Our contractors mow road banks, dams and orchard slopes that are too steep for a person to walk behind a mower. We want a remote control tracked lawn mower for this work, run by one operator standing clear of it.

1. Cut 800 mm wide. Cutting height is set from the handset while working, from 30 mm or lower to at least 130 mm.
2. Climb 30 degrees continuously while mowing, stay upright on a 30 degree side slope, and reach at least 3.5 km/h on the level.
3. Leave wet turf unrutted: mean ground pressure under 10 kPa.
4. Ready to work, be no more than 1,600 mm long, 1,400 mm wide and 700 mm high, to suit our trailers and low branches. Mass no more than 300 kg.
5. Work for an hour at full power, then be ready for the next hour within five minutes. There is no mains supply on site.
6. Obey the handset at 100 m. Travel stops if the signal is lost. A stop control on the machine ends both travel and cutting. The machine holds itself on the slope with its power off.
7. Keep blade tips within the 96.5 m/s of ANSI B71.1. Guard the cutter all round to below the blades.
8. Push slowly against a trunk or wall at full effort, anywhere along the straight part of its front, without bending.
9. Live outdoors in wet grass, dust and loose stones. Blades and running gear must be serviceable with hand tools, and wear parts obtainable from ordinary catalogues.
10. We need 300 a year, at a middle price. We are a small sheet-metal and welding works: the volume will not repay press tools or moulds, and fitters assemble each machine by hand.

## Design

**What the bank asks for**

I budget 255 kg. My running sum of the pieces comes nearer 270 kg, so I check the climb at 270. With rolling resistance of 0.08, a 30 degree slope needs 270 × 9.81 × (0.5 + 0.08 × 0.87) / 2 = 754 N from each track. Two more cases matter. In full reverse the top run of a track pulls on its front idler. Against a trunk the tracks slip before the motors stall: 300 kg at a grip of 0.8 pushes with 2.4 kN. For whatever is bolted to the frame I assume jolts of 5 g.

The cutter can go ahead of the tracks or between them. The deck is about 840 mm long and the tracks about 1,330 mm, so in line they pass 2,160 mm, far over the limit. Between the tracks, everything fits in 1,403 mm. The price is that the tracks run outside the 800 mm cut, so about 215 mm stays uncut along a wall.

Tracks 150 mm wide with 1,116 mm between axles give 0.335 m² of ground contact, or 8.8 kPa at 300 kg. Tracks 100 mm wide would give 13 kPa. I take a catalogue rubber track of 72 mm pitch and 38 links.

**The engine rides on the deck**

An hour of full cutting at 6.0 kW needs 6.0 kWh. Lead batteries of the kind I use hold 0.77 kWh in 19 kg, so the cutter alone would need nearly 150 kg of them. Lithium would be lighter, but a fresh set for every hour does not suit a middle price. Petrol does, and refilling takes minutes.

A vertical-shaft 452 cc engine can turn the cutter directly if it stands on the deck. Standing on the frame, it would need a belt that follows 130 mm of deck travel. With the engine moving, a mechanical drive to the tracks has the same trouble, so I drive them electrically. A belt turns a 28 V, 2.5 kW generator, two 12 V batteries take the peaks, and the leads that cross from deck to frame are flexible.

Each track has a bought 1 kW gearmotor with a 22.5:1 reduction and a spring-applied brake. It gives 3.18 × 22.5 × 0.9 = 64 N m rated and 157 N m peak. The seven-tooth sprocket has a pitch radius of 80.2 mm, so 64 N m pulls 798 N against the 754 N needed. That margin is gone at about 285 kg. At 133 rpm the machine does 4.0 km/h. The peak pull of 1,957 N acts 44 mm beyond the shoulder of the 25 mm output shaft, which makes 86 N m, or 56 MPa of bending. With 51 MPa of twist that is equivalent to 105 MPa, before the keyway's effect.

Climbing takes 1.7 kW at the tracks, or about 2.2 kW from the generator. The engine then has roughly 3.2 kW left for cutting, so thick growth on a steep climb must be taken slowly.

**Keeping the deck level**

Engine, generator and deck weigh about 80 kg. Four upright actuators would need synchronising. Instead, one self-locking actuator on each side pushes a tie tube that turns a front and a rear bell crank together, and hangers from the cranks carry the deck. Two 20 mm posts in flanged bronze bushes keep it in place.

The blades move from 20 to 150 mm for 87 mm of a 100 mm stroke. The lowest cut is the worst place: a millimetre of lift takes only about 0.3 mm of rod, so 3,000 N becomes some 900 N a side. That is 1,800 N in all against 785 N of weight, before friction.

The actuators have limit switches but no position feedback. With 0.1 mm of play in bushes 20 mm long, the two sides may differ by 0.1 / 20 × 660 = 3.3 mm before a post binds. Running both to their limit switches levels them again, but does not prevent binding on the way. That takes position sensors on both actuators, and a relay board that holds back the faster one.

**Blades close to the speed limit**

A rigid bar sends every stump straight into the crankshaft, so I hang two swinging blades between carrier plates. At 2,300 rpm a tip at 400 mm radius would run at 96.3 m/s, but a blade that trails in thick grass swings its leading corner out to 230 + 173 = 403 mm, where it would run at 97.1 m/s. The governor is therefore set to 2,200 rpm, unloaded, which puts that corner at 92.8 m/s. Each blade weighs about 0.47 kg with its centre near 310 mm, so it pulls 0.47 × 0.31 × 230² = 7.7 kN. Blades are hardened 42CrMo4 and carriers 450 HB wear steel.

The steel round the cutter reaches 5 mm below the blades in front and 10 mm at the sides and rear. Rubber flaps hang outside the front and rear rims. Windows in the rear rim would give clippings another way out, but only rubber would close them above blade level, so the rim is plain and clippings leave under it.

**What a sheet-metal works can build**

Nearly everything structural is S355, laser-cut, folded or sawn, then welded and powder-coated. The main frame is 45 mm square tube with a 2.5 mm wall, and crush sleeves carry the bolts that clamp across it. Shafts, rollers and hubs are turned. Only the idler wheels are cast, in sand, where a simple pattern is enough. The fuel tank and cabinet are folded DC01, and the tank's ribs are formed one by one on the turret press, without a press tool for the whole pattern.

The bumper is 38 × 2 mm tube. With 2.4 kN at the end of its straight part, 190 mm beyond an arm, it sees 2,400 × 190 / 1,934 mm³ = 236 MPa, against a yield of 355.

The cabinet stands behind the frame with batteries, motor controller, contactor, fuses and relay board. The stop button opens the contactor and also drops the ignition relay. The generator cores run in a corrugated conduit that hangs in a slack loop and pays out as the deck descends. The engine lead and fuel hose hang in loops of their own.

The frame and beams are welded and coated first, then the idlers, rollers and gearmotors go on. The deck is built complete with engine and cutter, raised into the frame from below, and hung on its links. Tracks, tank, cabinet and wiring follow. In the field, a spanner through a window in the beam sets track tension, and each blade comes off with one M12 bolt.

**Against the brief**

- Cut width 800 mm: met. Height range 20 to 150 mm, against 30 to 130: met. Setting it from the handset: not shown, since the sides must keep within 3.3 mm over 130 mm of travel, or 2.5%, which needs the position sensors.
- 30 degree climb: to be tested. The rated torque is enough up to about 285 kg, though not at the 300 kg limit. If the fuelled machine weighs more than 285 kg, the reduction must become 25:1, which carries about 319 kg at 3.6 km/h. The tracks need a grip of tan 30 = 0.58. Side slope: even with the centre of mass as high as the frame top, tipping starts at atan(517 / 420) = 51 degrees, so met for stability. The engine's lubrication at 30 degrees must be confirmed with its supplier and tested.
- Speed: met, 4.0 km/h against 3.5. Ground pressure: met, 8.8 kPa at the mass limit, against 10.
- Size: met, 1,403 × 1,233 × 621 mm against 1,600 × 1,400 × 700. Mass: 255 kg budgeted, about 270 kg estimated; to be weighed.
- One hour: the tank holds 6.3 litres, and on a 30 degree side slope 23% stays below the outlet. At about 3 litres an hour the rest lasts 1.6 hours; to be tested. Ready again in five minutes: to be tested, since the hot engine should cool before petrol is poured. The engine's supplier must say for how long; that wait and the pouring have to fit in the five minutes.
- Range, signal loss and brake holding: provided for, to be tested. At 300 kg each brake must hold 736 × 0.0802 / 22.5 = 2.6 N m, which the gearmotor's supplier has to confirm. Stop button: missed for cutting. It ends drive and ignition, but with no clutch or blade brake the cutter coasts for an estimated 10 to 15 s. A label under the button warns of this, but the cutter still needs a spring-applied brake on the flywheel, since pulley and cutter hub fill the shaft below, held off by current that the stop button cuts. Its torque and its place under the shroud have to be worked out with the engine's supplier, and it costs money and room.
- Tip speed: met at the governor's setting, where the corner of a trailing blade runs at 0.403 × 230.4 = 92.8 m/s. Drift and overshoot must stay under 2,280 rpm, where that corner runs at 96.2 m/s; this has to be measured.
- Guarding to below the blades: met, with steel 5 mm below them in front and 10 mm at the sides and rear. Whether wet clippings clog the deck behind the plain rear rim has to be tested at the lowest cut, where the rim stands only 10 mm off the ground. Thrown stones: to be tested.
- Slow push: to be tested. The bumper sees 236 MPa by calculation, but an off-centre push also bends its 8 mm arms sideways, and their stress has still to be worked out. A hit at full speed may dent it.
- Outdoor life: to be tested. The gearboxes hang 46 mm above the ground with no skid plate, so high stones are a risk until each gets one.
- Hand-tool service and catalogue wear parts: met for tracks, belt and bearings; missed for blades, blade bushes, carrier plates, lift bushes, sprockets, rollers, idler wheels and skirts, which are our own and must be stocked. Blades and bushes must change to catalogue sizes, and the parts that hold them to suit; the cut must stay 800 mm, and blade pull and governor speed have to be worked out again. Will the buyer take the rest from our stock?
- No press tools or moulds: met, apart from small turret tools for ribs and louvres and simple casting patterns. Price: not costed; parts and shop hours at 300 a year must be added up before release.

**A cutter that outruns its stop button**

The cutter brake, the catalogue blades and bushes, the actuators' position sensors and the gearboxes' skid plates are not in the model that follows yet. All hold up its release, and so do the measuring of the governed speed, the costing and the buyer's answer on the other wear parts.

design.py (build123d, millimetres) builds the pieces and their assembly, and ends with product, the parts list, where each made piece names the folder of its shop programs. Its other words: bodies: what moves as one, the first standing still; joins: how the copies of a body hold; joints: a tree, each at 0 in the pose drawn; stops: copies that meet at the end of a range; loops: pins that close a linkage; couples: gears, screws, belts and cables; rolls: how it runs on the floor; cables: drawn only; order: each copy with the way it comes from, and how far; show: about six seconds of the product at work; along: threaded on before the wire is fixed; yearly: how many are made in a year; spec: the ratings, loads, sizes and flows of such a product; drives: what moves each axis; tools: tool points with their payload. Part 1 of 4:

FILE: design.py
"""Radio-controlled crawler mower, 800 mm cut. Origin on the floor under the cutter; the front is -y."""

from math import acos, atan2, cos, degrees, dist, hypot, pi, radians, sin, sqrt, tan

from build123d import *


SIDES = (-1, 1)  # left, right
PLATE, THICK_PLATE = 8, 12

# Frame
TUBE, TUBE_WALL, TUBE_R = 45, 2.5, 5
RAIL_OUT, RAIL_TOP = 324, 420
RAIL_X, RAIL_IN = RAIL_OUT - TUBE / 2, RAIL_OUT - TUBE
RAIL_Z, RAIL_LOW = RAIL_TOP - TUBE / 2, RAIL_TOP - TUBE
KNEE_Y, CORNER, FRAME_REAR = -344, 63, 330
FRONT_Y, FRONT_HALF, REAR_Y = KNEE_Y - CORNER, RAIL_X - CORNER, FRAME_REAR - TUBE / 2
KNEE_MITRE, REAR_MITRE = 22.5, 45
SLEEVE_D, SLEEVE_WALL, SLEEVE_HOLE, WELD_CHAMFER, VENT = 16, 2.5, 16.2, 19.4, 5  # crush sleeves and vents
LEG, LEG_R = 35, 4
FRONT_LEG_X, FRONT_LEG_Y, FRONT_LEG_SPLAY, FRONT_LEG_FOOT, FRONT_LEG_LAP = 317, -327.5, 21, 140, 20
REAR_LEG_X, REAR_LEG_Y, REAR_LEG_SPLAY = 270, FRAME_REAR - LEG / 2, 30
BUMPER_D, BUMPER_WALL, BUMPER_Y, BUMPER_Z = 38, 2, -490, 360
BUMPER_HALF, BUMPER_END, BUMPER_SWEEP, BUMPER_BEND, BUMPER_ARM_X, CAP_T = 437, 137, 45, 114, 200, 3
FRONT_PLATE, FRONT_PLATE_LEAN, FRONT_PLATE_SEAT = (520, 118, 3), 27, 60
WELD_TABS, WELD_TAB_PITCH, WELD_TAB = 5, 125, (11, 4)

# Tracks: standard 150 x 72 x 38 rubber tracks
TRACK_X, TRACK_W, PITCH, LINKS, TEETH = 517, 150, 72, 38, 7
PITCH_R = TEETH * PITCH / (2 * pi)
WHEEL_R, CARCASS_R, AXLE_Z = 65, 88, 106
WHEELBASE = (LINKS - TEETH) * PITCH / 2
IDLER_Y = -330
SPROCKET_Y = IDLER_Y + WHEELBASE
HORN_H, HORN_IN, HORN_OUT, POCKET_L = 18, 10, 23, 36
WHEEL_GAP = 25

# Track beams
BEAM_HALF, BEAM_T, BEAM_TOP, BEAM_LOW, BEAM_FRONT, BEAM_REAR = 94, 4, 124, 58, -222, 690
BEAM_IN = TRACK_X - BEAM_HALF
ROLLER_R, ROLLER_HALF, WAIST_R = 37.5, 56, 18
ROLLER_YS, ROLLER_Z = [IDLER_Y + k * WHEELBASE / 3 for k in (1, 2)], AXLE_Z - WHEEL_R + ROLLER_R
CARRIER_Y, CARRIER_Z, CARRIER_HALF, CARRIER_LUG_T = 268, AXLE_Z + WHEEL_R - ROLLER_R, 60, 6
ROAD_HALF = BEAM_HALF - BEAM_T
SHIM = (10.5, 30, 1)  # one at each end of a roller, chosen to fill its fork
ROAD_STACK, CARRIER_STACK = ROAD_HALF - SHIM[2], CARRIER_HALF - SHIM[2]
BEARING_D, BEARING_OD, BEARING_W, BEARING_CORNER, INNER_RING_OD, ABUTMENT_D = 20, 47, 14, 1, 28.6, 26  # 6204
RING_FLOAT = 0.1  # behind each outer ring, so that the clamped inner rings put no thrust on the balls
JOURNAL_D, SEAT_D, STILL_SEAT_D = 20.012, 46.988, 46.995  # k6; M7 where the outer ring turns, K7 where it stands still
AXLE_TAP, TAP_DEPTH, DRILL_DEPTH = 10, 24, 30
SPACER_D, SPACER_WALL = 27, 3
HOUSING_D, HOUSING_HALF = 64, 23
INNER_IDLER, IDLER_BORE, IDLER_STUD, IDLER_WASHER = (91, 94), 20, 24, (13, 30, 6)  # rim face and washer seat, from the middle of the track
OUTER_IDLER = (70, 70)
SLIDE_W, SLIDE_H, SLIDE_Z, SLIDE_PLAY, ADJUST = 20, 30, 99, 0.8, 40
GUIDE_YS, THRUST_Y, TENSION_ROD, ROD_ENGAGED, ROD_TAP, ROD_DRILL, JAM_NUT = (-214, -138), -54, 120, 24, 28, 34, 6
SLIDE_END = THRUST_Y - THICK_PLATE / 2 - 10.8 - ADJUST - JAM_NUT
BULKHEAD_LOW, SKID_X, SKID_GAP, SKID_ENDS, SKID_RAMP = 72, 36, 6, (BEAM_FRONT, -2), 30
SPANNER_WINDOW = (104, 64, 38)  # over the outer corner of the beam: across, along, down

# Track drives
MOTOR_PLATE_X = BEAM_IN - THICK_PLATE
MOTOR_TILT, MOTOR_TURN, STAGE_1, STAGE_2, FIRST_CENTRES, SECOND_CENTRES = 16, 30, 5, 4.5, 60, 62.5
MOTOR_OFFSET = FIRST_CENTRES + SECOND_CENTRES
GEARBOX_L, MOTOR_L, BRAKE_L, SNOUT_D, SNOUT_L, GEARBOX_PCD = 57, 70, 26, 66, 56, 92
OUTPUT_D, OUTPUT_KEY, OUTPUT_KEYWAY = 25, (8, 7, 40), 15.8  # DIN 6885 key 8 x 7
HUB_START, HUB_END, HUB_FLANGE_D, HUB_SPIGOT_D, SPROCKET_PCD, TOOTH_R = -44, 13, 80, 40, 60, 83
MOTOR_RPM, MOTOR_RATED, MOTOR_PEAK, GEAR_EFFICIENCY = 3000, 3.18, 7.8, 0.9  # torques in N m
TRACK_RATED, TRACK_PEAK = (int(torque * STAGE_1 * STAGE_2 * GEAR_EFFICIENCY) for torque in (MOTOR_RATED, MOTOR_PEAK))

# Deck
DECK_TOP, DECK_T, DOUBLER_T = 220, 3, 6
DECK_LOW, ENGINE_Z = DECK_TOP - DECK_T, DECK_TOP + DOUBLER_T
DECK_HALF, DECK_NOSE, DECK_KNEE_Y = 413, -422, -70
FRONT_R, FRONT_ANGLE, REAR_R, REAR_ANGLE = 530, 46, 416, 83
FRONT_CENTRE = DECK_NOSE + FRONT_R
DECK_CORNER = (FRONT_R * sin(radians(FRONT_ANGLE)), FRONT_CENTRE - FRONT_R * cos(radians(FRONT_ANGLE)))
DECK_SIDE_END = REAR_R * cos(radians(REAR_ANGLE))
RIM_LOW, SIDE_LOW = 140, 135  # front, and sides and rear: steel stands behind the flaps to below the blades all round
SKIRT_LOW, SKIRT_TOP, SKIRT_T, BAND_LOW, BAND_T, SKIRT_BOLT_Z = 130, 219, 5, 194, 3, 206
FLAPS, SLIT, SLIT_TOP, SKIRT_HOLE = 9, 4, 190, 6.6
FRONT_SKIRT_ANGLE, REAR_SKIRT_ANGLE = 45, 57
FRONT_BOLTS = [(k - 6.5) * 6.55 for k in range(14)]
REAR_BOLTS = [(k - 5.5) * 9.6 for k in range(12)]
ENGINE_BOLTS = [(x, y) for x in (-104, 104) for y in (-73, 73)]  # engine base, 4 x M10 on a 254 circle
GENERATOR_Y, GENERATOR_EAR_X, BELT_SLACKEN, BELT_TAKE_UP = 229, 104, 12, 22
COVER_THREAD, COVER_SCREWS = 5, [(x, y) for x in (-80, 80) for y in (-35, 275)]
COVER_HALF, COVER_FLANGE, COVER_ENDS, COVER_LOW, COVER_T = 68, 90, (-70, 300), 190, 2

# Cutter and belt
CUT, CUT_HEIGHT, CUT_RANGE, ENGINE_RPM = 800, 145, (20, 150), 2200  # unloaded: 92.8 m/s at the corner of a trailing blade; ANSI B71.1 allows 96.5
LIFT = [h - CUT_HEIGHT for h in CUT_RANGE]
CRANK_D, CRANK_KEY, CRANK_KEYWAY, CRANK_END, CRANK_THREAD = 25.4, (6.35, 6.35, 63.5), 16.1, 162, (11.1, 1.27)  # 1 inch crankshaft, 1/4 inch key, 7/16-20 UNF
CRANK_L, CRANK_COLLAR, ENGINE_SPACER_D = 80, 10, 28  # the standard 3 5/32 inch shaft and its shoulder, from the mounting face
ENGINE_RISE = CRANK_END + CRANK_L - ENGINE_Z
PULLEY_LOW, PULLEY_W, ENGINE_PULLEY_D, GENERATOR_PULLEY_D, PULLEY_BOSS_D = 194, 20, 122, 70, 44
BELT_W, BELT_H, GROOVE_DEPTH, GROOVE_ANGLE, SMALL_GROOVE_ANGLE = 9.7, 8, 11, 38, 34  # ISO 4183 section SPZ; 34 degrees up to 80 diameter
GENERATOR_SHAFT_D, GENERATOR_KEY, GENERATOR_KEYWAY, PULLEY_RECESS, PULLEY_HUB_TOP = 19, (6, 6, 16), 12.3, 10, 31
CARRIER_LOW, CARRIER_T, BLADE_GAP, CUTTER_PCD, CUTTER_SPIGOT_D, CUTTER_FLANGE_D = 155, 5, 6, 70, 40, 92
CARRIER_TOP = CARRIER_LOW + 2 * CARRIER_T + BLADE_GAP
BLADE_X, BLADE_W, BLADE_T, BLADE_BUSH_D = 230, 60, 5, 24
BLADE_Z = CARRIER_LOW + CARRIER_T + (BLADE_GAP - BLADE_T) / 2
BLADE_DROP, BLADE_KNEE, BLADE_RAMP, BLADE_BEND = BLADE_Z - CUT_HEIGHT, 48, 25, 13
EDGE_START, EDGE_LEAD, EDGE_ANGLE, EDGE_LAND = 100, 12, 25, 0.4

# Deck lift
LIFT_X, PIVOT_YS = 330, (-203, 203)
UPPER_ARM, UPPER_LEAN, LOWER_ARM, LOWER_RISE = 92, 5, 105, 12
LUG_OFFSET, LUG_Z = -22, 245
BUSH_D, COLLAR_D, COLLAR, BUSH_L, BUSH_BORE, PIVOT_HOLE = 15.94, 26, 2, 10.8, 10.2, 16
HANGER_COLLAR, HANGER_BUSH_L, PIN_BORE, TIE_BUSH_D = 1.2, 10, 8.2, 11.94
TIE, TIE_WALL, TIE_R, TIE_SETBACK, EAR_T, EAR_L, TIE_PIN_HOLE, EAR_HOLE = 20, 1.5, 2.5, (20, 48), 4, 68, 12, 8.4
EAR_GAP = TIE - 2 * (TIE_WALL + EAR_T)
CLEVIS_Y, CLEVIS_W, CLEVIS_T, CLEVIS_FOOT, ACTUATOR_Z, EYE_Y = -20, 39.6, 4, 76, 567, 282
CLEVIS_SHOULDER = 40  # ISO 7379 shoulder screw 10 x 40
WORM_Y, WORM_OFFSET, ACTUATOR_L, ACTUATOR_TUBE_D, ROD_D, ROD_NOSE = -66, 19, 197, 33, 22, 12
POST_X, POST_Y, POST_D, POST_THREAD, POST_HEAD, POST_TAP = 246, -12, 20, 16, 27, 12
STRIP_W, STRIP_T, STRIP_END = 50, 15, 18  # the foot of a post
FOOT_BOLT_YS = (-92, 52)  # from the post
POST_SEAT_D = 19.97  # 20 R7, a press fit for h6 shafting
POST_FLOAT = 2  # the posts are set to their bushings in slots, over a pad
BRACKET_TOP, BRACKET_T, BRACKET_W, BRACKET_BOLT_YS = 375, 3, 76, (POST_Y - 22, POST_Y + 22)
BUSHING_D, BUSHING_L, BUSHING_FLANGE_D, BUSHING_FLANGE, BUSHING_PCD = 32, 20, 54, 8, 43  # a plain bush with the LMF20 flange
BUSHING_PLAY = 0.1
POST_TOP = BRACKET_TOP + BUSHING_FLANGE - LIFT[0]

# Cabinet
BOX_HALF, BOX_DEPTH, BOX_LOW, BOX_TOP, BOX_T, LID_T, BOX_RETURN, LID_LIP = 361.5, 110, 322, 600, 2, 1.5, 26, 14
BOX_REAR, BOX_FLOOR, PANEL_LOW = FRAME_REAR + BOX_DEPTH, BOX_LOW + BOX_T, BOX_LOW + BOX_T - BOX_RETURN
BOX_BOLT_X, GUSSET_BOLT = 230, (297, 498)
LID_SCREW_X, LID_SCREW_Y, LID_SCREW_Z = 308, 352, 580
PANEL_SCREWS = [(x, z) for x in (-345, 345) for z in (375, 565)] + [(x, 307) for x in (-115, 115)]
LEAD_HOLE_X, LEAD_HOLE_Z, LEAD_HOLE_D = 335, 572, 16
MOTOR_HOLE_X, MOTOR_HOLE_Y, MOTOR_HOLE_D = 343, 368, 20.3  # for an M20 gland
CONDUIT_AT, CONDUIT_D, CONDUIT_THREAD = (-288, 548), 21.2, 25  # corrugated conduit AD 21.2, bore 17
SHELL_TOP, SEAL_W, SEAL_T = BOX_TOP - LID_T - 4, 10, 6  # the lid squeezes its seal by a third
BATTERY, BATTERY_XS, BATTERY_Y = (267, 77, 170), (-134.5, 134.5), 388
TRAY, TRAY_H, CLAMP_XS, CLAMP_Y, CLAMP_ROD = (544, 85), 22, (-281, 281), 405, 215
LINER_T, LINER_H = 3, 15  # foam in the gaps of 2 round each battery, for cases that are oversize or swell
BATTERY_TOP = BOX_FLOOR + BOX_T + BATTERY[2]
BOARD, BOARD_AT, BOARD_HOLES, STANDOFF = (150, 72, 1.6), (-165, 552), [(x, y) for x in (-70, 0, 70) for y in (-31, 31)], 10
BOARD_PLUGS = {"left actuator": (52, 27), "right actuator": (34, 27), "engine": (-22, 27), "stop": (-44, 27), "gauge": (-58, 27),
               "supply": (69, 12), "receiver": (-52, -27), "buttons": (-28, -27)}
RECEIVER_AT, FUSE_AT, CONTACTOR_AT, CONTROLLER_AT = (-52, 566), (35, 556), (140, 556), (383, 470)
FUSE_STUDS, FUSE_SPAN, FUSE_PITCH, CONTACTOR_STUDS, CONTROLLER_STUDS = 84, 44, 18, 72, (60, 176)
PANEL_Z, STOP_X, BUTTON_XS, ROCKER_X, GAUGE_X, SOCKET_X = 552, -305, (-100, -145, -190), -240, -40, 90
ANTENNA_X, ANTENNA_THREAD = 30, 12  # outside the steel cabinet
BUTTON_HOLE, ROCKER_HOLE, GAUGE_HOLE = 22.3, (19.2, 12.9), (48.5, 26.5)
WARNING_LABEL, WARNING_Z = (70, 30, 0.5), 508  # under the stop button
LOUVRE, LOUVRE_XS, LOUVRE_ZS = (80, 12, 5), (150, 265), [400 + 22 * k for k in range(7)]
TRANSMITTER_AT = (-70, 382)

# Tank
TANK_HALF, TANK_FRONT, TANK_DEPTH, TANK_LOW, TANK_H, TANK_T = 265, 250, 76, 426, 166, 1.5
DIAMOND, DIAMOND_PITCH, DIAMOND_Z, RIB_W, RIB_H = (56, 45), 74, 76, 2, 1.5
NECK_AT, NECK_THREAD, NECK_BORE, NECK_H = (222, 38), 48, 40, 22  # filler thread M48 x 2
OUTLET_AT, OUTLET_D, OUTLET_H, OUTLET_THREAD, OUTLET_PITCH = (0, 19), 22, 14, 12, 1.25
NECK_HOLE, OUTLET_HOLE = 44.4, 16.4
FOOT_W, FOOT_T = 66, 4
STAY_H, STAY_LAP = 32, 40

# Standard fasteners, by thread
HEXAGON = {5: (8, 3.5, 4.7, 6.2), 6: (10, 4, 5.2, 7), 8: (13, 5.3, 6.8, 9.2), 10: (16, 6.4, 8.4, 11.4), 12: (18, 7.5, 10.8, 14.4),
           16: (24, 10, 14.8, 19.6)}  # flats, head, nut, lock nut
WASHER = {8: (8.4, 16, 1.6), 10: (10.5, 20, 2), 12: (13, 24, 2.5), 16: (17, 30, 3)}
BUTTON_HEAD = {5: (9.5, 2.75), 6: (10.5, 3.3), 10: (17.5, 5.5)}
CAP_HEAD = {3: (5.5, 2.5), 5: (8.5, 4), 6: (10, 5)}  # head, key
COARSE = {5: 0.8, 6: 1, 8: 1.25, 10: 1.5, 12: 1.75, 16: 2}
CLEARANCE = {5: 5.5, 6: 6.6, 8: 9, 10: 11, 12: 13, 16: 16.5}
CLINCH_HOLE, STUD_D, STANDOFF_D = 6.4, 5, 4.2


def polar(r, angle):
    return r * cos(radians(angle)), r * sin(radians(angle))


def bolt_circle(pcd, first=45):
    return [polar(pcd / 2, first + 90 * k) for k in range(4)]


def crank_pins(turn=0):
    """Tie pin and hanger pin, from the crank's pivot, with the crank turned rearward."""
    return polar(UPPER_ARM, 90 + UPPER_LEAN - turn), polar(LOWER_ARM, LOWER_RISE - turn)


TIE_PIN, ARM_PIN = crank_pins()
LUG_PIN = (LUG_OFFSET, LUG_Z - RAIL_Z)
HANGER_L = dist(ARM_PIN, LUG_PIN)
TIE_Z = RAIL_Z + TIE_PIN[1]


def crank_turn(lift):
    """The angle at which the cranks hold the deck so much higher."""
    lug = (LUG_PIN[0], LUG_PIN[1] + lift)
    reach = hypot(*lug)
    knee = acos((LOWER_ARM**2 + reach**2 - HANGER_L**2) / (2 * LOWER_ARM * reach))
    return LOWER_RISE - degrees(atan2(lug[1], lug[0]) + knee)


def actuator_stroke(lift):
    pin = crank_pins(crank_turn(lift))[0]
    return hypot(EYE_Y - CLEVIS_Y - pin[0] + TIE_PIN[0], pin[1] - TIE_PIN[1]) - (EYE_Y - CLEVIS_Y)


STROKE = [round(actuator_stroke(h), 2) for h in LIFT]
LEVERAGE = min(actuator_stroke(h + 1) - actuator_stroke(h) for h in range(*LIFT))


# Sketches that several pieces use

CENTRED_UP = (Align.CENTER, Align.CENTER, Align.MIN)
CENTRED_DOWN = (Align.CENTER, Align.CENTER, Align.MAX)


def outline(points, plane=Plane.XY):
    """A polygon; a third number rounds that corner."""
    face = Face(Wire.make_polygon([(*p[:2], 0) for p in points]))
    for x, y, r in (p for p in points if len(p) > 2):
        face = face.fillet_2d(r, [face.vertices().sort_by_distance((x, y, 0))[0]])
    return plane * (face if face.normal_at().Z > 0 else -face)


def half_section(points):
    """(radius, z) points, to be revolved about Z."""
    return outline(points, Plane.XZ)


def link(a, ra, b, rb, plane=Plane.XY):
    """Two circles and the tangents between them."""
    way, spread = degrees(atan2(b[1] - a[1], b[0] - a[0])), degrees(acos((ra - rb) / dist(a, b)))
    rim = lambda centre, r, angle: Vector(*centre) + Vector(*polar(r, way + angle))
    ends = [[rim(a, ra, k) for k in (spread, 180, -spread)], [rim(b, rb, k) for k in (-spread, 0, spread)]]
    edges = [Edge.make_three_point_arc(*ends[0]), Edge.make_line(ends[0][2], ends[1][0]), Edge.make_three_point_arc(*ends[1]),
             Edge.make_line(ends[1][2], ends[0][0])]
    return plane * Face(Wire(edges))


def bent(points, t, r, plane=Plane.XY):
    """The section of a folded sheet that lies to the left of a line through these points; r is the inside radius."""
    path = [Vector(*p) for p in points]
    ways = [(b - a).normalized() for a, b in zip(path, path[1:])]
    near, far = [], []
    for p, before, after in zip(path, [ways[0], *ways], [*ways, ways[-1]]):
        q = p + Vector(0, 0, 1).cross(before + after) * (t / (1 + before.dot(after)))
        turn = before.cross(after).Z
        radii = [(), ()] if abs(turn) < 1e-9 else [(r + t,), (r,)] if turn > 0 else [(r,), (r + t,)]
        near.append((p.X, p.Y, *radii[0]))
        far.append((q.X, q.Y, *radii[1]))
    return outline(near + far[::-1], plane)


def box_section(size, wall, r, plane):
    with BuildSketch(plane) as section:
        RectangleRounded(size, size, r)
        RectangleRounded(size - 2 * wall, size - 2 * wall, r - wall, mode=Mode.SUBTRACT)
    return section.sketch


def ring(outer, inner, plane=Plane.XY):
    with BuildSketch(plane) as section:
        Circle(outer / 2)
        Circle(inner / 2, mode=Mode.SUBTRACT)
    return section.sketch


def keyway(width, reach, z):
    return outline([(0, -width / 2), (reach, -width / 2), (reach, width / 2), (0, width / 2)], Plane.XY.offset(z))


def mitre(x, angle):
    """A saw cut across a tube that lies along X."""
    return Plane((x, 0, 0), z_dir=(*polar(1, -angle), 0))


def on(point, way=(0, 0, 1), x_dir=None):
    """A place whose Z points that way."""
    return Location(Plane(origin=point, z_dir=way, x_dir=x_dir or ((1, 0, 0) if abs(way[0]) < 0.5 else (0, 1, 0))))


def radial(r, angle, z, inward=False):
    """A place on a rim that is curved about Z, by its angle from +Y."""
    y, x = polar(1, angle)
    return on((r * x, r * y, z), (-x, -y, 0) if inward else (x, y, 0), (0, 0, 1))


# Frame

RAIL_HOLES = [y - KNEE_Y for y in (*PIVOT_YS, *BRACKET_BOLT_YS)]
RAIL_CUT = (0, KNEE_MITRE, REAR_Y - KNEE_Y, -REAR_MITRE)  # start, its mitre, end, its mitre
CORNER_CUT = (0, KNEE_MITRE, CORNER * sqrt(2), -KNEE_MITRE)
FRONT_CUT = (-FRONT_HALF, KNEE_MITRE, FRONT_HALF, -KNEE_MITRE)
REAR_CUT = (-RAIL_X, REAR_MITRE, RAIL_X, -REAR_MITRE)
FRONT_LEG_CUT = (-FRONT_LEG_LAP / cos(radians(FRONT_LEG_SPLAY)), FRONT_LEG_SPLAY, (RAIL_LOW - FRONT_LEG_FOOT) / cos(radians(FRONT_LEG_SPLAY)),
                 FRONT_LEG_SPLAY)
REAR_LEG_CUT = (0, REAR_LEG_SPLAY, (MOTOR_PLATE_X - REAR_LEG_X) / sin(radians(REAR_LEG_SPLAY)), REAR_LEG_SPLAY - 90)
NOSE_X, REAR_LEG_VENT = BEAM_IN - THICK_PLATE, 220


def sawn_tube(cut, size=TUBE, wall=TUBE_WALL, r=TUBE_R):
    start, start_mitre, end, end_mitre = cut
    with BuildPart() as tube:
        extrude(box_section(size, wall, r, Plane.YZ.offset(start - size)), end - start + 2 * size)
        split(bisect_by=mitre(start, start_mitre), keep=Keep.TOP)
        split(bisect_by=mitre(end, end_mitre), keep=Keep.BOTTOM)
    return tube.part


def sleeved_tube(cut, xs):
    """Drilled across for its sleeves, with a chamfer for the weld on each face."""
    with BuildPart() as tube:
        add(sawn_tube(cut))
        with Locations(*[on((x, s * TUBE / 2, 0), (0, s, 0)) for x in xs for s in SIDES]):
            CounterSinkHole(SLEEVE_HOLE / 2, WELD_CHAMFER / 2, TUBE / 2, 90)
    return tube.part


def make_side_rail():
    return sleeved_tube(RAIL_CUT, RAIL_HOLES)


def make_corner_tube():
    return sawn_tube(CORNER_CUT)


def make_front_tube():
    with BuildPart() as tube:
        add(sawn_tube(FRONT_CUT))
        Cylinder(VENT / 2, TUBE, align=CENTRED_DOWN, mode=Mode.SUBTRACT)
    return tube.part


def make_rear_tube():
    return sleeved_tube(REAR_CUT, [s * BOX_BOLT_X for s in SIDES])


def make_sleeve():
    with BuildPart() as sleeve:
        extrude(ring(SLEEVE_D, SLEEVE_D - 2 * SLEEVE_WALL), TUBE)
    return sleeve.part


def along_leg(out, up):
    """A point of the front leg, given outward and upward from where its axis meets the rail."""
    c, s = polar(1, FRONT_LEG_SPLAY)
    return out * s - up * c, out * c + up * s


LEG_NOTCH = [along_leg(-LEG, 0), (*along_leg(RAIL_OUT - FRONT_LEG_X, 0), TUBE_R), along_leg(RAIL_OUT - FRONT_LEG_X, LEG), along_leg(-LEG, LEG)]
LEG_FLAT = [along_leg(NOSE_X - FRONT_LEG_X + out, FRONT_LEG_FOOT - RAIL_LOW + up) for out, up in ((0, -10), (0, 55), (25, 55), (25, -10))]


def make_front_leg():
    with BuildPart() as leg:
        add(sawn_tube(FRONT_LEG_CUT, LEG, TUBE_WALL, LEG_R))
        for cut in (LEG_NOTCH, LEG_FLAT):
            extrude(outline(cut), LEG, both=True, mode=Mode.SUBTRACT)
    return leg.part


def make_rear_leg():
    with BuildPart() as leg:
        add(sawn_tube(REAR_LEG_CUT, LEG, TUBE_WALL, LEG_R))
        with Locations(on((REAR_LEG_VENT, 0, 0), (0, -1, 0))):
            Cylinder(VENT / 2, LEG, align=CENTRED_UP, mode=Mode.SUBTRACT)
    return leg.part


def make_right_track_beam():
    depth, (across, along, down) = BEAM_LOW - BEAM_TOP, SPANNER_WINDOW
    with BuildPart() as beam:
        section = bent([(BEAM_HALF, depth), (BEAM_HALF, 0), (-BEAM_HALF, 0), (-BEAM_HALF, depth)], BEAM_T, BEAM_T, Plane.XZ.offset(-BEAM_REAR))
        extrude(section, BEAM_REAR - BEAM_FRONT)
        with BuildSketch():
            with Locations((0, CARRIER_Y)):
                RectangleRounded(2 * CARRIER_HALF, 156, 30)
            with Locations((BEAM_HALF, THRUST_Y)):
                RectangleRounded(2 * across, along, 8)
        extrude(amount=-BEAM_T, mode=Mode.SUBTRACT)
        with BuildSketch(Plane.YZ.offset(BEAM_HALF)):
            with Locations((THRUST_Y, 0)):
                RectangleRounded(along, 2 * down, 8)
        extrude(amount=-2 * BEAM_T, mode=Mode.SUBTRACT)
        with Locations(*[on((0, y, ROLLER_Z - BEAM_TOP), (1, 0, 0)) for y in ROLLER_YS]):
            Hole(CLEARANCE[10] / 2)
    return beam.part


def make_left_track_beam():
    return mirror(make_right_track_beam(), Plane.YZ)


def make_beam_nose():
    with BuildPart() as nose:
        extrude(outline([(-22, 18, 4), (56, 18, 10), (56, -42, 6), (190, -42, 6), (190, 8, 6), (125, 8, 20), (32, 80, 10), (-22, 80, 4)]),
                THICK_PLATE)
    return nose.part


GEARBOX_HOLES = bolt_circle(GEARBOX_PCD, 45 - MOTOR_TILT)


def make_motor_plate():
    front = REAR_LEG_Y - SPROCKET_Y - 30
    with BuildPart() as plate:
        with BuildSketch():
            add(outline([(front, -16, 6), (-310, -16, 30), (-230, -44, 30), (-100, -44, 30), (-60, -62, 30), (62, -62, 60), (62, 62, 60),
                         (-110, 62, 30), (-190, 30, 30), (front + 115, 30, 30), (front + 62, 68, 10), (front, 68, 6)]))
            Circle(SNOUT_D / 2 + 0.25, mode=Mode.SUBTRACT)
            with Locations(*GEARBOX_HOLES):
                Circle(CLEARANCE[10] / 2, mode=Mode.SUBTRACT)
        extrude(amount=THICK_PLATE)
    return plate.part


def bulkhead_outline():
    low, top = BULKHEAD_LOW - SLIDE_Z, BEAM_TOP - BEAM_T - SLIDE_Z
    return outline([(-ROAD_HALF, low), (ROAD_HALF, low), (ROAD_HALF, top - 8), (ROAD_HALF - 8, top), (8 - ROAD_HALF, top), (-ROAD_HALF, top - 8)])


def make_guide_bulkhead():
    with BuildPart() as bulkhead:
        with BuildSketch():
            add(bulkhead_outline())
            Rectangle(SLIDE_W + SLIDE_PLAY, SLIDE_H + SLIDE_PLAY, mode=Mode.SUBTRACT)
        extrude(amount=PLATE)
    return bulkhead.part


def make_thrust_bulkhead():
    with BuildPart() as bulkhead:
        extrude(bulkhead_outline(), THICK_PLATE)
        Hole(CLEARANCE[12] / 2)
    return bulkhead.part


def make_track_skid():
    """A lifted track rides on two of these, beside its horns, and the horns pass under the bulkheads."""
    (front, rear), low, tip = SKID_ENDS, AXLE_Z - WHEEL_R + SKID_GAP - BULKHEAD_LOW, -5
    ramp = (tip - low) / tan(radians(SKID_RAMP))
    with BuildPart() as skid:
        extrude(outline([(front, 0), (front, tip), (front + ramp, low, 40), (rear - ramp, low, 40), (rear, tip), (rear, 0)]), THICK_PLATE)
    return skid.part


def make_carrier_lug():
    base = BEAM_TOP - CARRIER_Z
    with BuildPart() as lug:
        extrude(outline([(-36, base), (36, base), (36, base + 6), (13, 15, 10), (-13, 15, 10), (-36, base + 6)]), CARRIER_LUG_T)
        Hole(10.2 / 2)
    return lug.part


def make_actuator_post():
    base, rear = RAIL_TOP - ACTUATOR_Z, FRAME_REAR - EYE_Y
    with BuildPart() as post:
        extrude(outline([(13, base), (rear, base), (rear, -50, 20), (12, 18, 14), (-18, 18, 14), (-18, -14, 14), (13, -85, 30)]), THICK_PLATE)
        Hole(CLEARANCE[10] / 2)
    return post.part


def make_post_gusset():
    edge, base = RAIL_OUT - THICK_PLATE - GUSSET_BOLT[0], RAIL_TOP - GUSSET_BOLT[1]
    with BuildPart() as gusset:
        extrude(outline([(-32, base), (edge, base), (edge, 16), (-14, 16, 10)]), PLATE)
        Hole(CLEARANCE[10] / 2)
    return gusset.part


BUMPER_TIP = (BUMPER_HALF + polar(BUMPER_END, BUMPER_SWEEP)[0], polar(BUMPER_END, BUMPER_SWEEP)[1])
PLATE_FOOT = polar(BUMPER_D / 2, 90 + FRONT_PLATE_SEAT)


def make_bumper():
    with BuildPart() as bumper:
        with BuildLine() as path:
            FilletPolyline((-BUMPER_TIP[0], BUMPER_TIP[1]), (-BUMPER_HALF, 0), (BUMPER_HALF, 0), BUMPER_TIP, radius=BUMPER_BEND)
        start = Plane((-BUMPER_TIP[0], BUMPER_TIP[1], 0), z_dir=(*polar(1, -BUMPER_SWEEP), 0))
        sweep(ring(BUMPER_D, BUMPER_D - 2 * BUMPER_WALL, start), path.wire())
    return bumper.part


def make_bumper_cap():
    with BuildPart() as cap:
        Cylinder(BUMPER_D / 2 - 0.5, CAP_T, align=CENTRED_UP)
    return cap.part


def make_bumper_arm():
    face = FRONT_Y - TUBE / 2 - BUMPER_Y
    up_plate = lambda s: tuple(a + b for a, b in zip(PLATE_FOOT, polar(s, 90 - FRONT_PLATE_LEAN)))
    with BuildPart() as arm:
        with BuildSketch():
            add(outline([(0, 0), (10, -20), (face, RAIL_LOW - BUMPER_Z + 4), (face, RAIL_TOP - BUMPER_Z + 30, 4), up_plate(98), up_plate(27),
                         (4, 20)]))
            Circle(BUMPER_D / 2, mode=Mode.SUBTRACT)
        extrude(amount=PLATE)
    return arm.part


def make_front_plate():
    (wide, high, t), (tab_w, tab_h) = FRONT_PLATE, WELD_TAB
    with BuildPart() as plate:
        with BuildSketch():
            with Locations((0, tab_h)):
                RectangleRounded(wide, high - tab_h, 3, align=(Align.CENTER, Align.MIN))
                with GridLocations(WELD_TAB_PITCH, 0, WELD_TABS, 1):  # it stands on the bumper on these, and is welded at each
                    RectangleRounded(tab_w, 2 * tab_h, 3)
        extrude(amount=t)
    return plate.part


# Running gear

def idler_section(face, seat):
    """The cast hollow, the turned tread and the cast dish of an idler wheel."""
    r, web = WHEEL_R, face - 16
    hollow = [(13, HOUSING_HALF), (13, HOUSING_HALF + 2), (19, HOUSING_HALF + 2), (20.5, web, 4), (56, web, 4), (58, WHEEL_GAP)]
    tread = [(r - 1.5, WHEEL_GAP), (r, WHEEL_GAP + 1.5), (r, face - 19), (r - 2, face - 19), (r - 2, face - 12), (r, face - 12), (r, face - 1.5),
             (r - 1.5, face)]
    return hollow, tread, [(57, face), (55, face - 7, 3), (16, face - 7, 3), (15, seat)]


def idler_wheel(face, seat):
    hollow, tread, dish = idler_section(face, seat)
    with BuildPart() as wheel:
        revolve(half_section([(IDLER_BORE / 2, HOUSING_HALF), *hollow, *tread, *dish, (IDLER_BORE / 2, seat)]), Axis.Z)
    return wheel.part


def make_inner_idler_wheel():
    return idler_wheel(*INNER_IDLER)


def make_outer_idler_wheel():
    return idler_wheel(*OUTER_IDLER)


def both_ends(half):
    """A section that is the same on each side of z = 0."""
    return [(r, -z) for r, z in half[::-1]] + half


def idler_journal(seat):
    """One end of the idler shaft: bearing seat, wheel seat and M12 stud."""
    shoulder, end = HOUSING_HALF - BEARING_W, seat + IDLER_STUD
    return [(ABUTMENT_D / 2, shoulder), (JOURNAL_D / 2, shoulder), (JOURNAL_D / 2, HOUSING_HALF - 0.5), (9.97, HOUSING_HALF), (9.97, seat - 4), (9, seat - 3),
            (6, seat - 3), (6, end - 1.2), (4.8, end)]


def make_idler_shaft():
    inner, outer = ([*idler_journal(seat), (0, seat + IDLER_STUD)] for _, seat in (INNER_IDLER, OUTER_IDLER))
    with BuildPart() as shaft:
        revolve(half_section([(r, -z) for r, z in inner[::-1]] + outer), Axis.Z)
    return shaft.part


def bearing_seat(face, d):
    """A 6204 seat, from its mouth inward to the shoulder of the outer ring."""
    floor = face - BEARING_W - RING_FLOAT
    return [(d / 2 + 0.5, face), (d / 2, face - 0.5), (d / 2, floor), (20, floor)]


HOUSING_OUTSIDE = [(HOUSING_D / 2, HOUSING_HALF - 1), (HOUSING_D / 2 - 1, HOUSING_HALF)]


def make_idler_housing():
    with BuildPart() as housing:
        revolve(half_section(both_ends(HOUSING_OUTSIDE + bearing_seat(HOUSING_HALF, STILL_SEAT_D))), Axis.Z)
    return housing.part


ROD_MOUTH = (SLIDE_END - IDLER_Y, SLIDE_Z - AXLE_Z, SLIDE_W / 2)


def make_slide_bar():
    end, middle, _ = ROD_MOUTH
    with BuildPart() as bar:
        with BuildSketch():
            add(outline([(20, -22), (end, middle - SLIDE_H / 2), (end, middle + SLIDE_H / 2), (55, middle + SLIDE_H / 2, 20), (20, 20)]))
            Circle(HOUSING_D / 2, mode=Mode.SUBTRACT)
        extrude(amount=SLIDE_W)
        with Locations(on(ROD_MOUTH, (1, 0, 0))):
            Cylinder(6, ROD_TAP, align=CENTRED_DOWN, mode=Mode.SUBTRACT)
            Cylinder(5.1, ROD_DRILL, align=CENTRED_DOWN, mode=Mode.SUBTRACT)
    return bar.part


ROLLER_OUTSIDE = [(WAIST_R, WHEEL_GAP), (ROLLER_R, WHEEL_GAP), (ROLLER_R, ROLLER_HALF - 1.5), (ROLLER_R - 1.5, ROLLER_HALF)]
ROLLER_INSIDE = [*bearing_seat(ROLLER_HALF, SEAT_D), (20, ROLLER_HALF - BEARING_W - 2), (ABUTMENT_D / 2 + 0.5, ROLLER_HALF - BEARING_W - 2)]


def make_roller():
    with BuildPart() as roller:
        revolve(half_section(both_ends(ROLLER_OUTSIDE + ROLLER_INSIDE)), Axis.Z)
    return roller.part


def axle_outside(half):
    end, shoulder = half - 0.5, ROLLER_HALF - BEARING_W
    return [(ABUTMENT_D / 2, shoulder), (JOURNAL_D / 2, shoulder), (JOURNAL_D / 2, ROLLER_HALF - 0.5), (9.95, ROLLER_HALF), (9.95, end - 1),
            (8.95, end)]


def tapped_end(d, end):
    core = (d - COARSE[d]) / 2
    return [(d / 2, end), (d / 2, end - TAP_DEPTH), (core, end - TAP_DEPTH), (core, end - DRILL_DEPTH),
            (0, end - DRILL_DEPTH - core * tan(radians(20)))]


def axle(half):
    with BuildPart() as shaft:
        revolve(half_section(both_ends(axle_outside(half) + tapped_end(AXLE_TAP, half - 0.5))), Axis.Z)
    return shaft.part


def make_road_axle():
    return axle(ROAD_STACK)


def make_carrier_axle():
    return axle(CARRIER_STACK)


def spacer(length):
    with BuildPart() as tube:
        extrude(ring(SPACER_D, SPACER_D - 2 * SPACER_WALL), length)
    return tube.part


def make_road_spacer():
    return spacer(ROAD_STACK - ROLLER_HALF)


def make_carrier_spacer():
    return spacer(CARRIER_STACK - ROLLER_HALF)


def make_sprocket():
    with BuildPart() as sprocket:
        with BuildSketch():
            Circle(WHEEL_R)
            with PolarLocations(0, TEETH):
                add(outline([(58, -18), (TOOTH_R, -6, 4), (TOOTH_R, 6, 4), (58, 18)]))
            Circle(HUB_SPIGOT_D / 2 + 0.15, mode=Mode.SUBTRACT)
            with Locations(*bolt_circle(SPROCKET_PCD)):
                Circle(CLEARANCE[8] / 2, mode=Mode.SUBTRACT)
        extrude(amount=THICK_PLATE)
    return sprocket.part


SPROCKET_HUB = [(21, HUB_START), (22, HUB_START + 1), (22, -18), (HUB_FLANGE_D / 2, -18), (HUB_FLANGE_D / 2, -THICK_PLATE / 2),
                (HUB_SPIGOT_D / 2, -THICK_PLATE / 2), (HUB_SPIGOT_D / 2, HUB_END - 1), (HUB_SPIGOT_D / 2 - 1, HUB_END)]


def bored(outside, d):
    """The section of a hub: this outside, and a bore with a lead-in at each end."""
    low, high = outside[0][1], outside[-1][1]
    return [*outside, (d / 2 + 0.5, high), (d / 2, high - 0.5), (d / 2, low + 0.5), (d / 2 + 0.5, low)]


def make_sprocket_hub():
    with BuildPart() as hub:
        revolve(half_section(bored(SPROCKET_HUB, OUTPUT_D)), Axis.Z)
        extrude(keyway(OUTPUT_KEY[0], OUTPUT_KEYWAY, HUB_START), HUB_END - HUB_START, mode=Mode.SUBTRACT)
        with Locations(*bolt_circle(SPROCKET_PCD)):
            Hole(4)
    return hub.part


# Deck lift

def make_bell_crank():
    with BuildPart() as crank:
        with BuildSketch() as shape:
            add(link((0, 0), 20, TIE_PIN, 13))
            add(link((0, 0), 20, ARM_PIN, 15))
            fillet(shape.vertices().sort_by_distance((20, 25, 0))[0], 20)
            Circle(PIVOT_HOLE / 2, mode=Mode.SUBTRACT)
            with Locations(TIE_PIN):
                Circle(TIE_PIN_HOLE / 2, mode=Mode.SUBTRACT)
            with Locations(ARM_PIN):
                Circle(4, mode=Mode.SUBTRACT)
        extrude(amount=PLATE)
    return crank.part


def make_hanger():
    with BuildPart() as hanger:
        extrude(link((0, 0), 16, (HANGER_L, 0), 16), PLATE)
        with Locations((0, 0), (HANGER_L, 0)):
            Hole(PIVOT_HOLE / 2)
    return hanger.part


def collared(collar, length):
    return [(COLLAR_D / 2, 0), (COLLAR_D / 2, collar), (BUSH_D / 2, collar), (BUSH_D / 2, length - 0.4), (BUSH_D / 2 - 0.4, length)]


PIVOT_BUSH, HANGER_BUSH = collared(COLLAR, BUSH_L), collared(HANGER_COLLAR, HANGER_BUSH_L)
TIE_BUSH = [(TIE_BUSH_D / 2, 0), (TIE_BUSH_D / 2, EAR_GAP - 0.4), (TIE_BUSH_D / 2 - 0.4, EAR_GAP)]


def bush(outside, bore):
    """Its bolt clamps it from end to end, and the link turns on its outside."""
    with BuildPart() as sleeve:
        revolve(half_section([*outside, (bore / 2, outside[-1][1]), (bore / 2, 0)]), Axis.Z)
    return sleeve.part


def make_pivot_bush():
    return bush(PIVOT_BUSH, BUSH_BORE)


def make_hanger_bush():
    return bush(HANGER_BUSH, PIN_BORE)


def make_tie_bush():
    return bush(TIE_BUSH, PIN_BORE)


TIE_CUT = (TIE_SETBACK[0], 0, PIVOT_YS[1] - PIVOT_YS[0] - TIE_SETBACK[1], 0)


def make_tie_tube():
    return sawn_tube(TIE_CUT, TIE, TIE_WALL, TIE_R)


def make_tie_ear():
    with BuildPart() as ear:
        with BuildSketch():
            Circle(10)
            Rectangle(EAR_L, 14, align=(Align.MIN, Align.CENTER))
            Circle(EAR_HOLE / 2, mode=Mode.SUBTRACT)
        extrude(amount=EAR_T)
    return ear.part


CLEVIS_H = ACTUATOR_Z - TIE_Z - TIE / 2


def make_clevis_cheek():
    """Two of them, foot to foot, make the fork for an actuator's rod."""
    half, foot, top = CLEVIS_W / 2, CLEVIS_FOOT / 2, CLEVIS_H + 13
    with BuildPart() as cheek:
        extrude(bent([(-half, top), (-half, 0), (-0.5, 0)], CLEVIS_T, CLEVIS_T, Plane.XZ), foot, both=True)
        side = outline([(-foot, 0), (foot, 0), (foot, 18), (12, top, 14), (-12, top, 14), (-foot, 18)], Plane.YZ)
        extrude(side, half, both=True, mode=Mode.INTERSECT)
        with Locations(on((0, 0, CLEVIS_H), (1, 0, 0))):
            Hole(10.3 / 2)
    return cheek.part


def make_bushing_bracket():
    wall = RAIL_IN - POST_X
    with BuildPart() as bracket:
        extrude(bent([(-33, -BRACKET_T), (wall, -BRACKET_T), (wall, 40)], BRACKET_T, BRACKET_T, Plane.XZ), BRACKET_W / 2, both=True)
        fillet(bracket.edges().filter_by(Axis.Z).group_by(Axis.X)[0], 8)
        with BuildSketch():
            Circle(BUSHING_D / 2 + 0.15)
            with Locations(*bolt_circle(BUSHING_PCD)):
                Circle(CLEARANCE[5] / 2)
        extrude(amount=-BRACKET_T, mode=Mode.SUBTRACT)
        with Locations(*[on((wall, y - POST_Y, RAIL_Z - BRACKET_TOP), (1, 0, 0)) for y in BRACKET_BOLT_YS]):
            Hole(CLEARANCE[10] / 2)
    return bracket.part


POST_L = POST_TOP - ENGINE_Z
GUIDE_POST = [(POST_D / 2 - 0.3, 0), (POST_D / 2, 0.3), (POST_D / 2, POST_L - 0.5), (POST_D / 2 - 0.5, POST_L), (POST_THREAD / 2, POST_L),
              (POST_THREAD / 2, POST_L + POST_HEAD - 1.4), (POST_THREAD / 2 - 1.4, POST_L + POST_HEAD)]


def make_guide_post():
    foot = [(r, -z) for r, z in tapped_end(POST_TAP, 0)[::-1]]
    with BuildPart() as post:
        revolve(half_section([*foot, *GUIDE_POST, (0, POST_L + POST_HEAD)]), Axis.Z)
    return post.part


FOOT_HOLES = [(0, y) for y in FOOT_BOLT_YS]
FOOT_ENDS = [y + s * STRIP_END for s, y in zip(SIDES, FOOT_BOLT_YS)]


def foot_strip(t, middle_hole):
    with BuildPart() as strip:
        with BuildSketch():
            with Locations((0, FOOT_ENDS[0])):
                RectangleRounded(STRIP_W, FOOT_ENDS[1] - FOOT_ENDS[0], 6, align=(Align.CENTER, Align.MIN))
        extrude(amount=t)
        Hole(middle_hole / 2)
        with Locations(*FOOT_HOLES):
            Hole(CLEARANCE[10] / 2)
    return strip.part


def make_post_foot():
    return foot_strip(STRIP_T, POST_SEAT_D)


def make_post_pad():
    return foot_strip(PLATE, CLEARANCE[POST_TAP])


# Deck

def deck_holes(cover_screw):
    """What goes through both the deck and the engine plate."""
    travel, middle = BELT_SLACKEN + BELT_TAKE_UP, GENERATOR_Y + (BELT_TAKE_UP - BELT_SLACKEN) / 2
    with BuildSketch() as holes:
        Circle(35)
        with Locations(*ENGINE_BOLTS):
            Circle(CLEARANCE[10] / 2)
        with Locations(*[(s * POST_X, POST_Y) for s in SIDES]):
            SlotCenterToCenter(POST_FLOAT, CLEARANCE[POST_TAP])
            with Locations(*FOOT_HOLES):
                SlotCenterToCenter(POST_FLOAT, CLEARANCE[10])
        with Locations(*COVER_SCREWS):
            Circle(cover_screw / 2)
        with Locations((0, middle)):
            SlotCenterToCenter(travel, GENERATOR_PULLEY_D + 6, rotation=90)
        with Locations(*[(s * GENERATOR_EAR_X, middle) for s in SIDES]):
            SlotCenterToCenter(travel, CLEARANCE[10], rotation=90)
    return holes.sketch


def make_deck_plate():
    rear = (REAR_R * sin(radians(REAR_ANGLE)), DECK_SIDE_END)
    with BuildPart() as deck:
        with BuildSketch():
            with BuildLine():
                ThreePointArc((-DECK_CORNER[0], DECK_CORNER[1]), (0, DECK_NOSE), DECK_CORNER)
                ThreePointArc(rear, (0, REAR_R), (-rear[0], rear[1]))
                for s in SIDES:
                    Polyline((s * DECK_CORNER[0], DECK_CORNER[1]), (s * DECK_HALF, DECK_KNEE_Y), (s * rear[0], rear[1]))
            make_face()
            add(deck_holes(CLEARANCE[COVER_THREAD]), mode=Mode.SUBTRACT)
        extrude(amount=DECK_T)
    return deck.part


def make_engine_plate():
    arm, (front, rear) = POST_X + 30, [POST_Y + end + s * 5 for s, end in zip(SIDES, FOOT_ENDS)]
    half = [(arm, front, 8), (arm, rear, 8), (126, rear, 15), (126, GENERATOR_Y + BELT_TAKE_UP + 60, 20)]
    with BuildPart() as plate:
        with BuildSketch():
            add(outline(half + [(-x, y, r) for x, y, r in half[::-1]]))
            add(deck_holes(COVER_THREAD), mode=Mode.SUBTRACT)
        extrude(amount=DOUBLER_T)
    return plate.part


ENGINE_SPACER = [(ENGINE_SPACER_D / 2, 0), (ENGINE_SPACER_D / 2, ENGINE_RISE - 0.5), (ENGINE_SPACER_D / 2 - 0.5, ENGINE_RISE)]


def make_engine_spacer():
    with BuildPart() as pillar:
        revolve(half_section([*ENGINE_SPACER, (CLEARANCE[10] / 2, ENGINE_RISE), (CLEARANCE[10] / 2, 0)]), Axis.Z)
    return pillar.part


def sector(inner, t, start, end, z):
    """The section of a rolled strip, between two angles from +Y."""
    arcs = [[Vector(*polar(r, 90 - a), z) for a in (start, (start + end) / 2, end)] for r in (inner, inner + t)]
    edges = [Edge.make_three_point_arc(*arcs[0]), Edge.make_line(arcs[0][2], arcs[1][2]), Edge.make_three_point_arc(*arcs[1][::-1]),
             Edge.make_line(arcs[1][0], arcs[0][0])]
    return Face(Wire(edges))


def rolled_strip(inner, t, angle, low, top, bolts):
    with BuildPart() as strip:
        extrude(sector(inner, t, -angle, angle, low - SKIRT_BOLT_Z), top - low, dir=(0, 0, 1))
        with Locations(*[radial(inner, a, 0) for a in bolts]):
            Cylinder(SKIRT_HOLE / 2, 4 * t, mode=Mode.SUBTRACT)
    return strip.part


FRONT_RIM = (FRONT_R - DECK_T, DECK_T, FRONT_ANGLE, RIM_LOW, DECK_LOW, FRONT_BOLTS)  # inside radius, thickness, half angle, low, top, bolts
REAR_RIM = (REAR_R - DECK_T, DECK_T, REAR_ANGLE, SIDE_LOW, DECK_LOW, REAR_BOLTS)
FRONT_SKIRT = (FRONT_R, SKIRT_T, FRONT_SKIRT_ANGLE, SKIRT_LOW, SKIRT_TOP, FRONT_BOLTS)
REAR_SKIRT = (REAR_R, SKIRT_T, REAR_SKIRT_ANGLE, SKIRT_LOW, SKIRT_TOP, REAR_BOLTS)
FRONT_BAND = (FRONT_R + SKIRT_T, BAND_T, FRONT_SKIRT_ANGLE, BAND_LOW, SKIRT_TOP, FRONT_BOLTS)
REAR_BAND = (REAR_R + SKIRT_T, BAND_T, REAR_SKIRT_ANGLE, BAND_LOW, SKIRT_TOP, REAR_BOLTS)


def make_front_rim():
    return rolled_strip(*FRONT_RIM)


def make_rear_rim():
    return rolled_strip(*REAR_RIM)


def slit_angles(angle):
    return [angle * (2 * k / FLAPS - 1) for k in range(1, FLAPS)]


def skirt(sizes):
    with BuildPart() as rubber:
        add(rolled_strip(*sizes))
        with Locations(*[radial(sizes[0], a, SLIT_TOP - SKIRT_BOLT_Z) for a in slit_angles(sizes[2])]):
            Box(SKIRT_TOP - SKIRT_LOW, SLIT, 4 * SKIRT_T, align=(Align.MAX, Align.CENTER, Align.CENTER), mode=Mode.SUBTRACT)
    return rubber.part


def make_front_skirt():
    return skirt(FRONT_SKIRT)


def make_rear_skirt():
    return skirt(REAR_SKIRT)


def make_front_band():
    return rolled_strip(*FRONT_BAND)


def make_rear_band():
    return rolled_strip(*REAR_BAND)

def make_deck_side():
    corner = Vector(DECK_CORNER[0] - DECK_HALF, DECK_CORNER[1] - DECK_KNEE_Y)
    start = corner - corner.normalized() * 2
    with BuildPart() as side:
        extrude(bent([(start.X, start.Y), (0, 0), (0, DECK_SIDE_END - DECK_KNEE_Y - 0.5)], DECK_T, DECK_T), (DECK_LOW - SIDE_LOW) / 2, both=True)
    return side.part


def make_deck_lug():
    base = DECK_TOP - LUG_Z
    with BuildPart() as lug:
        extrude(outline([(-28, base), (28, base), (14, 17, 13), (-14, 17, 13)]), PLATE)
        Hole(PIN_BORE / 2)
    return lug.part


def make_belt_cover():
    t, top, (front, rear) = COVER_T, DECK_LOW - COVER_LOW, COVER_ENDS
    hat = [(-COVER_FLANGE, top - t), (-COVER_HALF, top - t), (-COVER_HALF, 0), (COVER_HALF, 0), (COVER_HALF, top - t), (COVER_FLANGE, top - t)]
    with BuildPart() as cover:
        extrude(bent(hat, t, t, Plane.XZ.offset(3 * t - rear)), rear - front - 6 * t)
        extrude(bent([(front, top - 0.5), (front, 0), (rear, 0), (rear, top - 0.5)], t, t, Plane.YZ), COVER_HALF - 3 * t, both=True)
        Hole(25)
        with Locations(*COVER_SCREWS):
            Hole(CLEARANCE[COVER_THREAD] / 2)
    return cover.part


# Cutter and belt drive

def vee_rim(d):
    angle = GROOVE_ANGLE if d > 80 else SMALL_GROOVE_ANGLE
    r, middle, flank = d / 2, PULLEY_W / 2, BELT_W / 2 - GROOVE_DEPTH * tan(radians(angle / 2))
    return [(r - 0.5, 0), (r, 0.5), (r, middle - BELT_W / 2), (r - GROOVE_DEPTH, middle - flank), (r - GROOVE_DEPTH, middle + flank),
            (r, middle + BELT_W / 2), (r, PULLEY_W - 0.5), (r - 0.5, PULLEY_W)]


CRANK_SHOULDER = ENGINE_RISE - CRANK_COLLAR
BOSS_TOP = ENGINE_Z + CRANK_SHOULDER - PULLEY_LOW
ENGINE_PULLEY = [*vee_rim(ENGINE_PULLEY_D), (PULLEY_BOSS_D / 2, PULLEY_W), (PULLEY_BOSS_D / 2, BOSS_TOP - 0.5), (PULLEY_BOSS_D / 2 - 0.5, BOSS_TOP)]


def make_engine_pulley():
    with BuildPart() as pulley:
        revolve(half_section(bored(ENGINE_PULLEY, CRANK_D)), Axis.Z)
        extrude(keyway(CRANK_KEY[0], CRANK_KEYWAY, 0), BOSS_TOP, mode=Mode.SUBTRACT)
    return pulley.part


GENERATOR_PULLEY = [*vee_rim(GENERATOR_PULLEY_D), (18, PULLEY_W), (18, PULLEY_HUB_TOP - 0.5), (17.5, PULLEY_HUB_TOP)]
PULLEY_RECESS_D = 32


def make_generator_pulley():
    with BuildPart() as pulley:
        revolve(half_section(bored(GENERATOR_PULLEY, GENERATOR_SHAFT_D)), Axis.Z)
        Cylinder(PULLEY_RECESS_D / 2, PULLEY_RECESS, align=CENTRED_UP, mode=Mode.SUBTRACT)
        extrude(keyway(GENERATOR_KEY[0], GENERATOR_KEYWAY, 0), PULLEY_HUB_TOP, mode=Mode.SUBTRACT)
    return pulley.part


CUTTER_HUB_ENDS = (-CARRIER_T - BLADE_GAP, PULLEY_LOW - CARRIER_TOP)
CUTTER_HUB = [(CUTTER_SPIGOT_D / 2 - 0.5, CUTTER_HUB_ENDS[0]), (CUTTER_SPIGOT_D / 2, CUTTER_HUB_ENDS[0] + 0.5), (CUTTER_SPIGOT_D / 2, 0),
              (CUTTER_FLANGE_D / 2, 0), (CUTTER_FLANGE_D / 2, 10), (22, 10),
              (22, CUTTER_HUB_ENDS[1] - 0.5), (21.5, CUTTER_HUB_ENDS[1])]


def make_cutter_hub():
    with BuildPart() as hub:
        revolve(half_section(bored(CUTTER_HUB, CRANK_D)), Axis.Z)
        extrude(keyway(CRANK_KEY[0], CRANK_KEYWAY, CUTTER_HUB_ENDS[0]), CUTTER_HUB_ENDS[1] - CUTTER_HUB_ENDS[0], mode=Mode.SUBTRACT)
        with Locations(*bolt_circle(CUTTER_PCD)):
            Hole(4)
    return hub.part


def cutter_holes():
    with BuildSketch() as holes:
        Circle(CUTTER_SPIGOT_D / 2 + 0.15)
        with Locations(*bolt_circle(CUTTER_PCD)):
            Circle(CLEARANCE[8] / 2)
    return holes.sketch


def make_carrier_plate():
    with BuildPart() as carrier:
        with BuildSketch():
            for s in SIDES:
                add(link((0, 0), 55, (s * BLADE_X, 0), 33))
            add(cutter_holes(), mode=Mode.SUBTRACT)
            with Locations(*[(s * BLADE_X, 0) for s in SIDES]):
                Circle(12.3 / 2, mode=Mode.SUBTRACT)
        extrude(amount=CARRIER_T)
    return carrier.part


def make_carrier_disc():
    with BuildPart() as disc:
        with BuildSketch():
            Circle(52)
            add(cutter_holes(), mode=Mode.SUBTRACT)
        extrude(amount=BLADE_GAP)
    return disc.part


BLADE_EDGE_Y = -BLADE_W / 2 - EDGE_LEAD


def blade_blank():
    """The blade before its edge is ground."""
    half, reach = BLADE_W / 2, CUT / 2 - BLADE_X
    foot = BLADE_KNEE + BLADE_DROP / tan(radians(BLADE_RAMP))
    with BuildPart() as blank:
        extrude(bent([(-half, 0), (BLADE_KNEE, 0), (foot, -BLADE_DROP), (reach, -BLADE_DROP)], BLADE_T, BLADE_BEND, Plane.XZ), BLADE_W, both=True)
        with BuildSketch():
            add(outline([(0, half), (0, -half), (EDGE_START - 8, -half, 5), (EDGE_START, BLADE_EDGE_Y), (reach + 5, BLADE_EDGE_Y),
                         (reach + 5, half)]))
            Circle(half)
            with Locations((-BLADE_X, 0)):
                Circle(CUT / 2, mode=Mode.INTERSECT)
            Circle(BLADE_BUSH_D / 2 + 0.2, mode=Mode.SUBTRACT)
        extrude(amount=2 * BLADE_DROP, both=True, mode=Mode.INTERSECT)
    return blank.part


def make_blade():
    low, run = EDGE_LAND - BLADE_DROP, EDGE_LEAD - 1
    with BuildPart() as blade:
        add(blade_blank())
        bevel = [(BLADE_EDGE_Y, low), (BLADE_EDGE_Y + run, low + run * tan(radians(EDGE_ANGLE))), (BLADE_EDGE_Y, low + 2 * BLADE_T)]
        extrude(outline(bevel, Plane.YZ.offset(EDGE_START - 10)), CUT / 4, mode=Mode.SUBTRACT)
    return blade.part


BLADE_BUSH, BLADE_BUSH_BORE = [(BLADE_BUSH_D / 2, 0), (BLADE_BUSH_D / 2, BLADE_GAP - 0.4), (BLADE_BUSH_D / 2 - 0.4, BLADE_GAP)], 12.2


def make_blade_bush():
    return bush(BLADE_BUSH, BLADE_BUSH_BORE)


# Tank

def diamond_ribs():
    """Middle, length and angle of each stiffening rib; where two diamonds cross, one passes and the other stops short."""
    (w, h), ribs = DIAMOND, []
    side, crossing = hypot(w, h), 1 - DIAMOND_PITCH / (2 * w)
    for k in (-1, 0, 1):
        for across in SIDES:
            for up in SIDES:
                spans = [(4.5, side - 6)]
                if abs(k + across) < 2 and across * up > 0:
                    spans = [(4.5, side * (1 - crossing) - 7), (side * (1 - crossing) + 7, side - 6)]
                for a, b in spans:
                    f = (a + b) / 2 / side
                    ribs.append(((k * DIAMOND_PITCH + across * w * f, DIAMOND_Z + up * h * (1 - f)), round(b - a),
                                 -across * up * degrees(atan2(h, w))))
    return ribs


def rib(length):
    with BuildPart() as bead:
        with BuildSketch():
            Rectangle(length + RIB_H, RIB_W + 2 * RIB_H)
        extrude(amount=RIB_H, taper=45)
    return bead.part


def make_tank_front():
    t = TANK_T
    with BuildPart() as shell:
        extrude(bent([(TANK_DEPTH, TANK_H), (0, TANK_H), (0, 0), (TANK_DEPTH, 0)], t, t, Plane.YZ), TANK_HALF, both=True)
        for depth, mode in ((0, Mode.ADD), (t, Mode.SUBTRACT)):
            add([on((x, depth, z), (0, -1, 0)) * Rot(Z=angle) * rib(length) for (x, z), length, angle in diamond_ribs()], mode=mode)
        with Locations((*NECK_AT, TANK_H)):
            Cylinder(NECK_HOLE / 2, 4 * t, mode=Mode.SUBTRACT)
        with Locations((*OUTLET_AT, 0)):
            Cylinder(OUTLET_HOLE / 2, 4 * t, mode=Mode.SUBTRACT)
    return shell.part
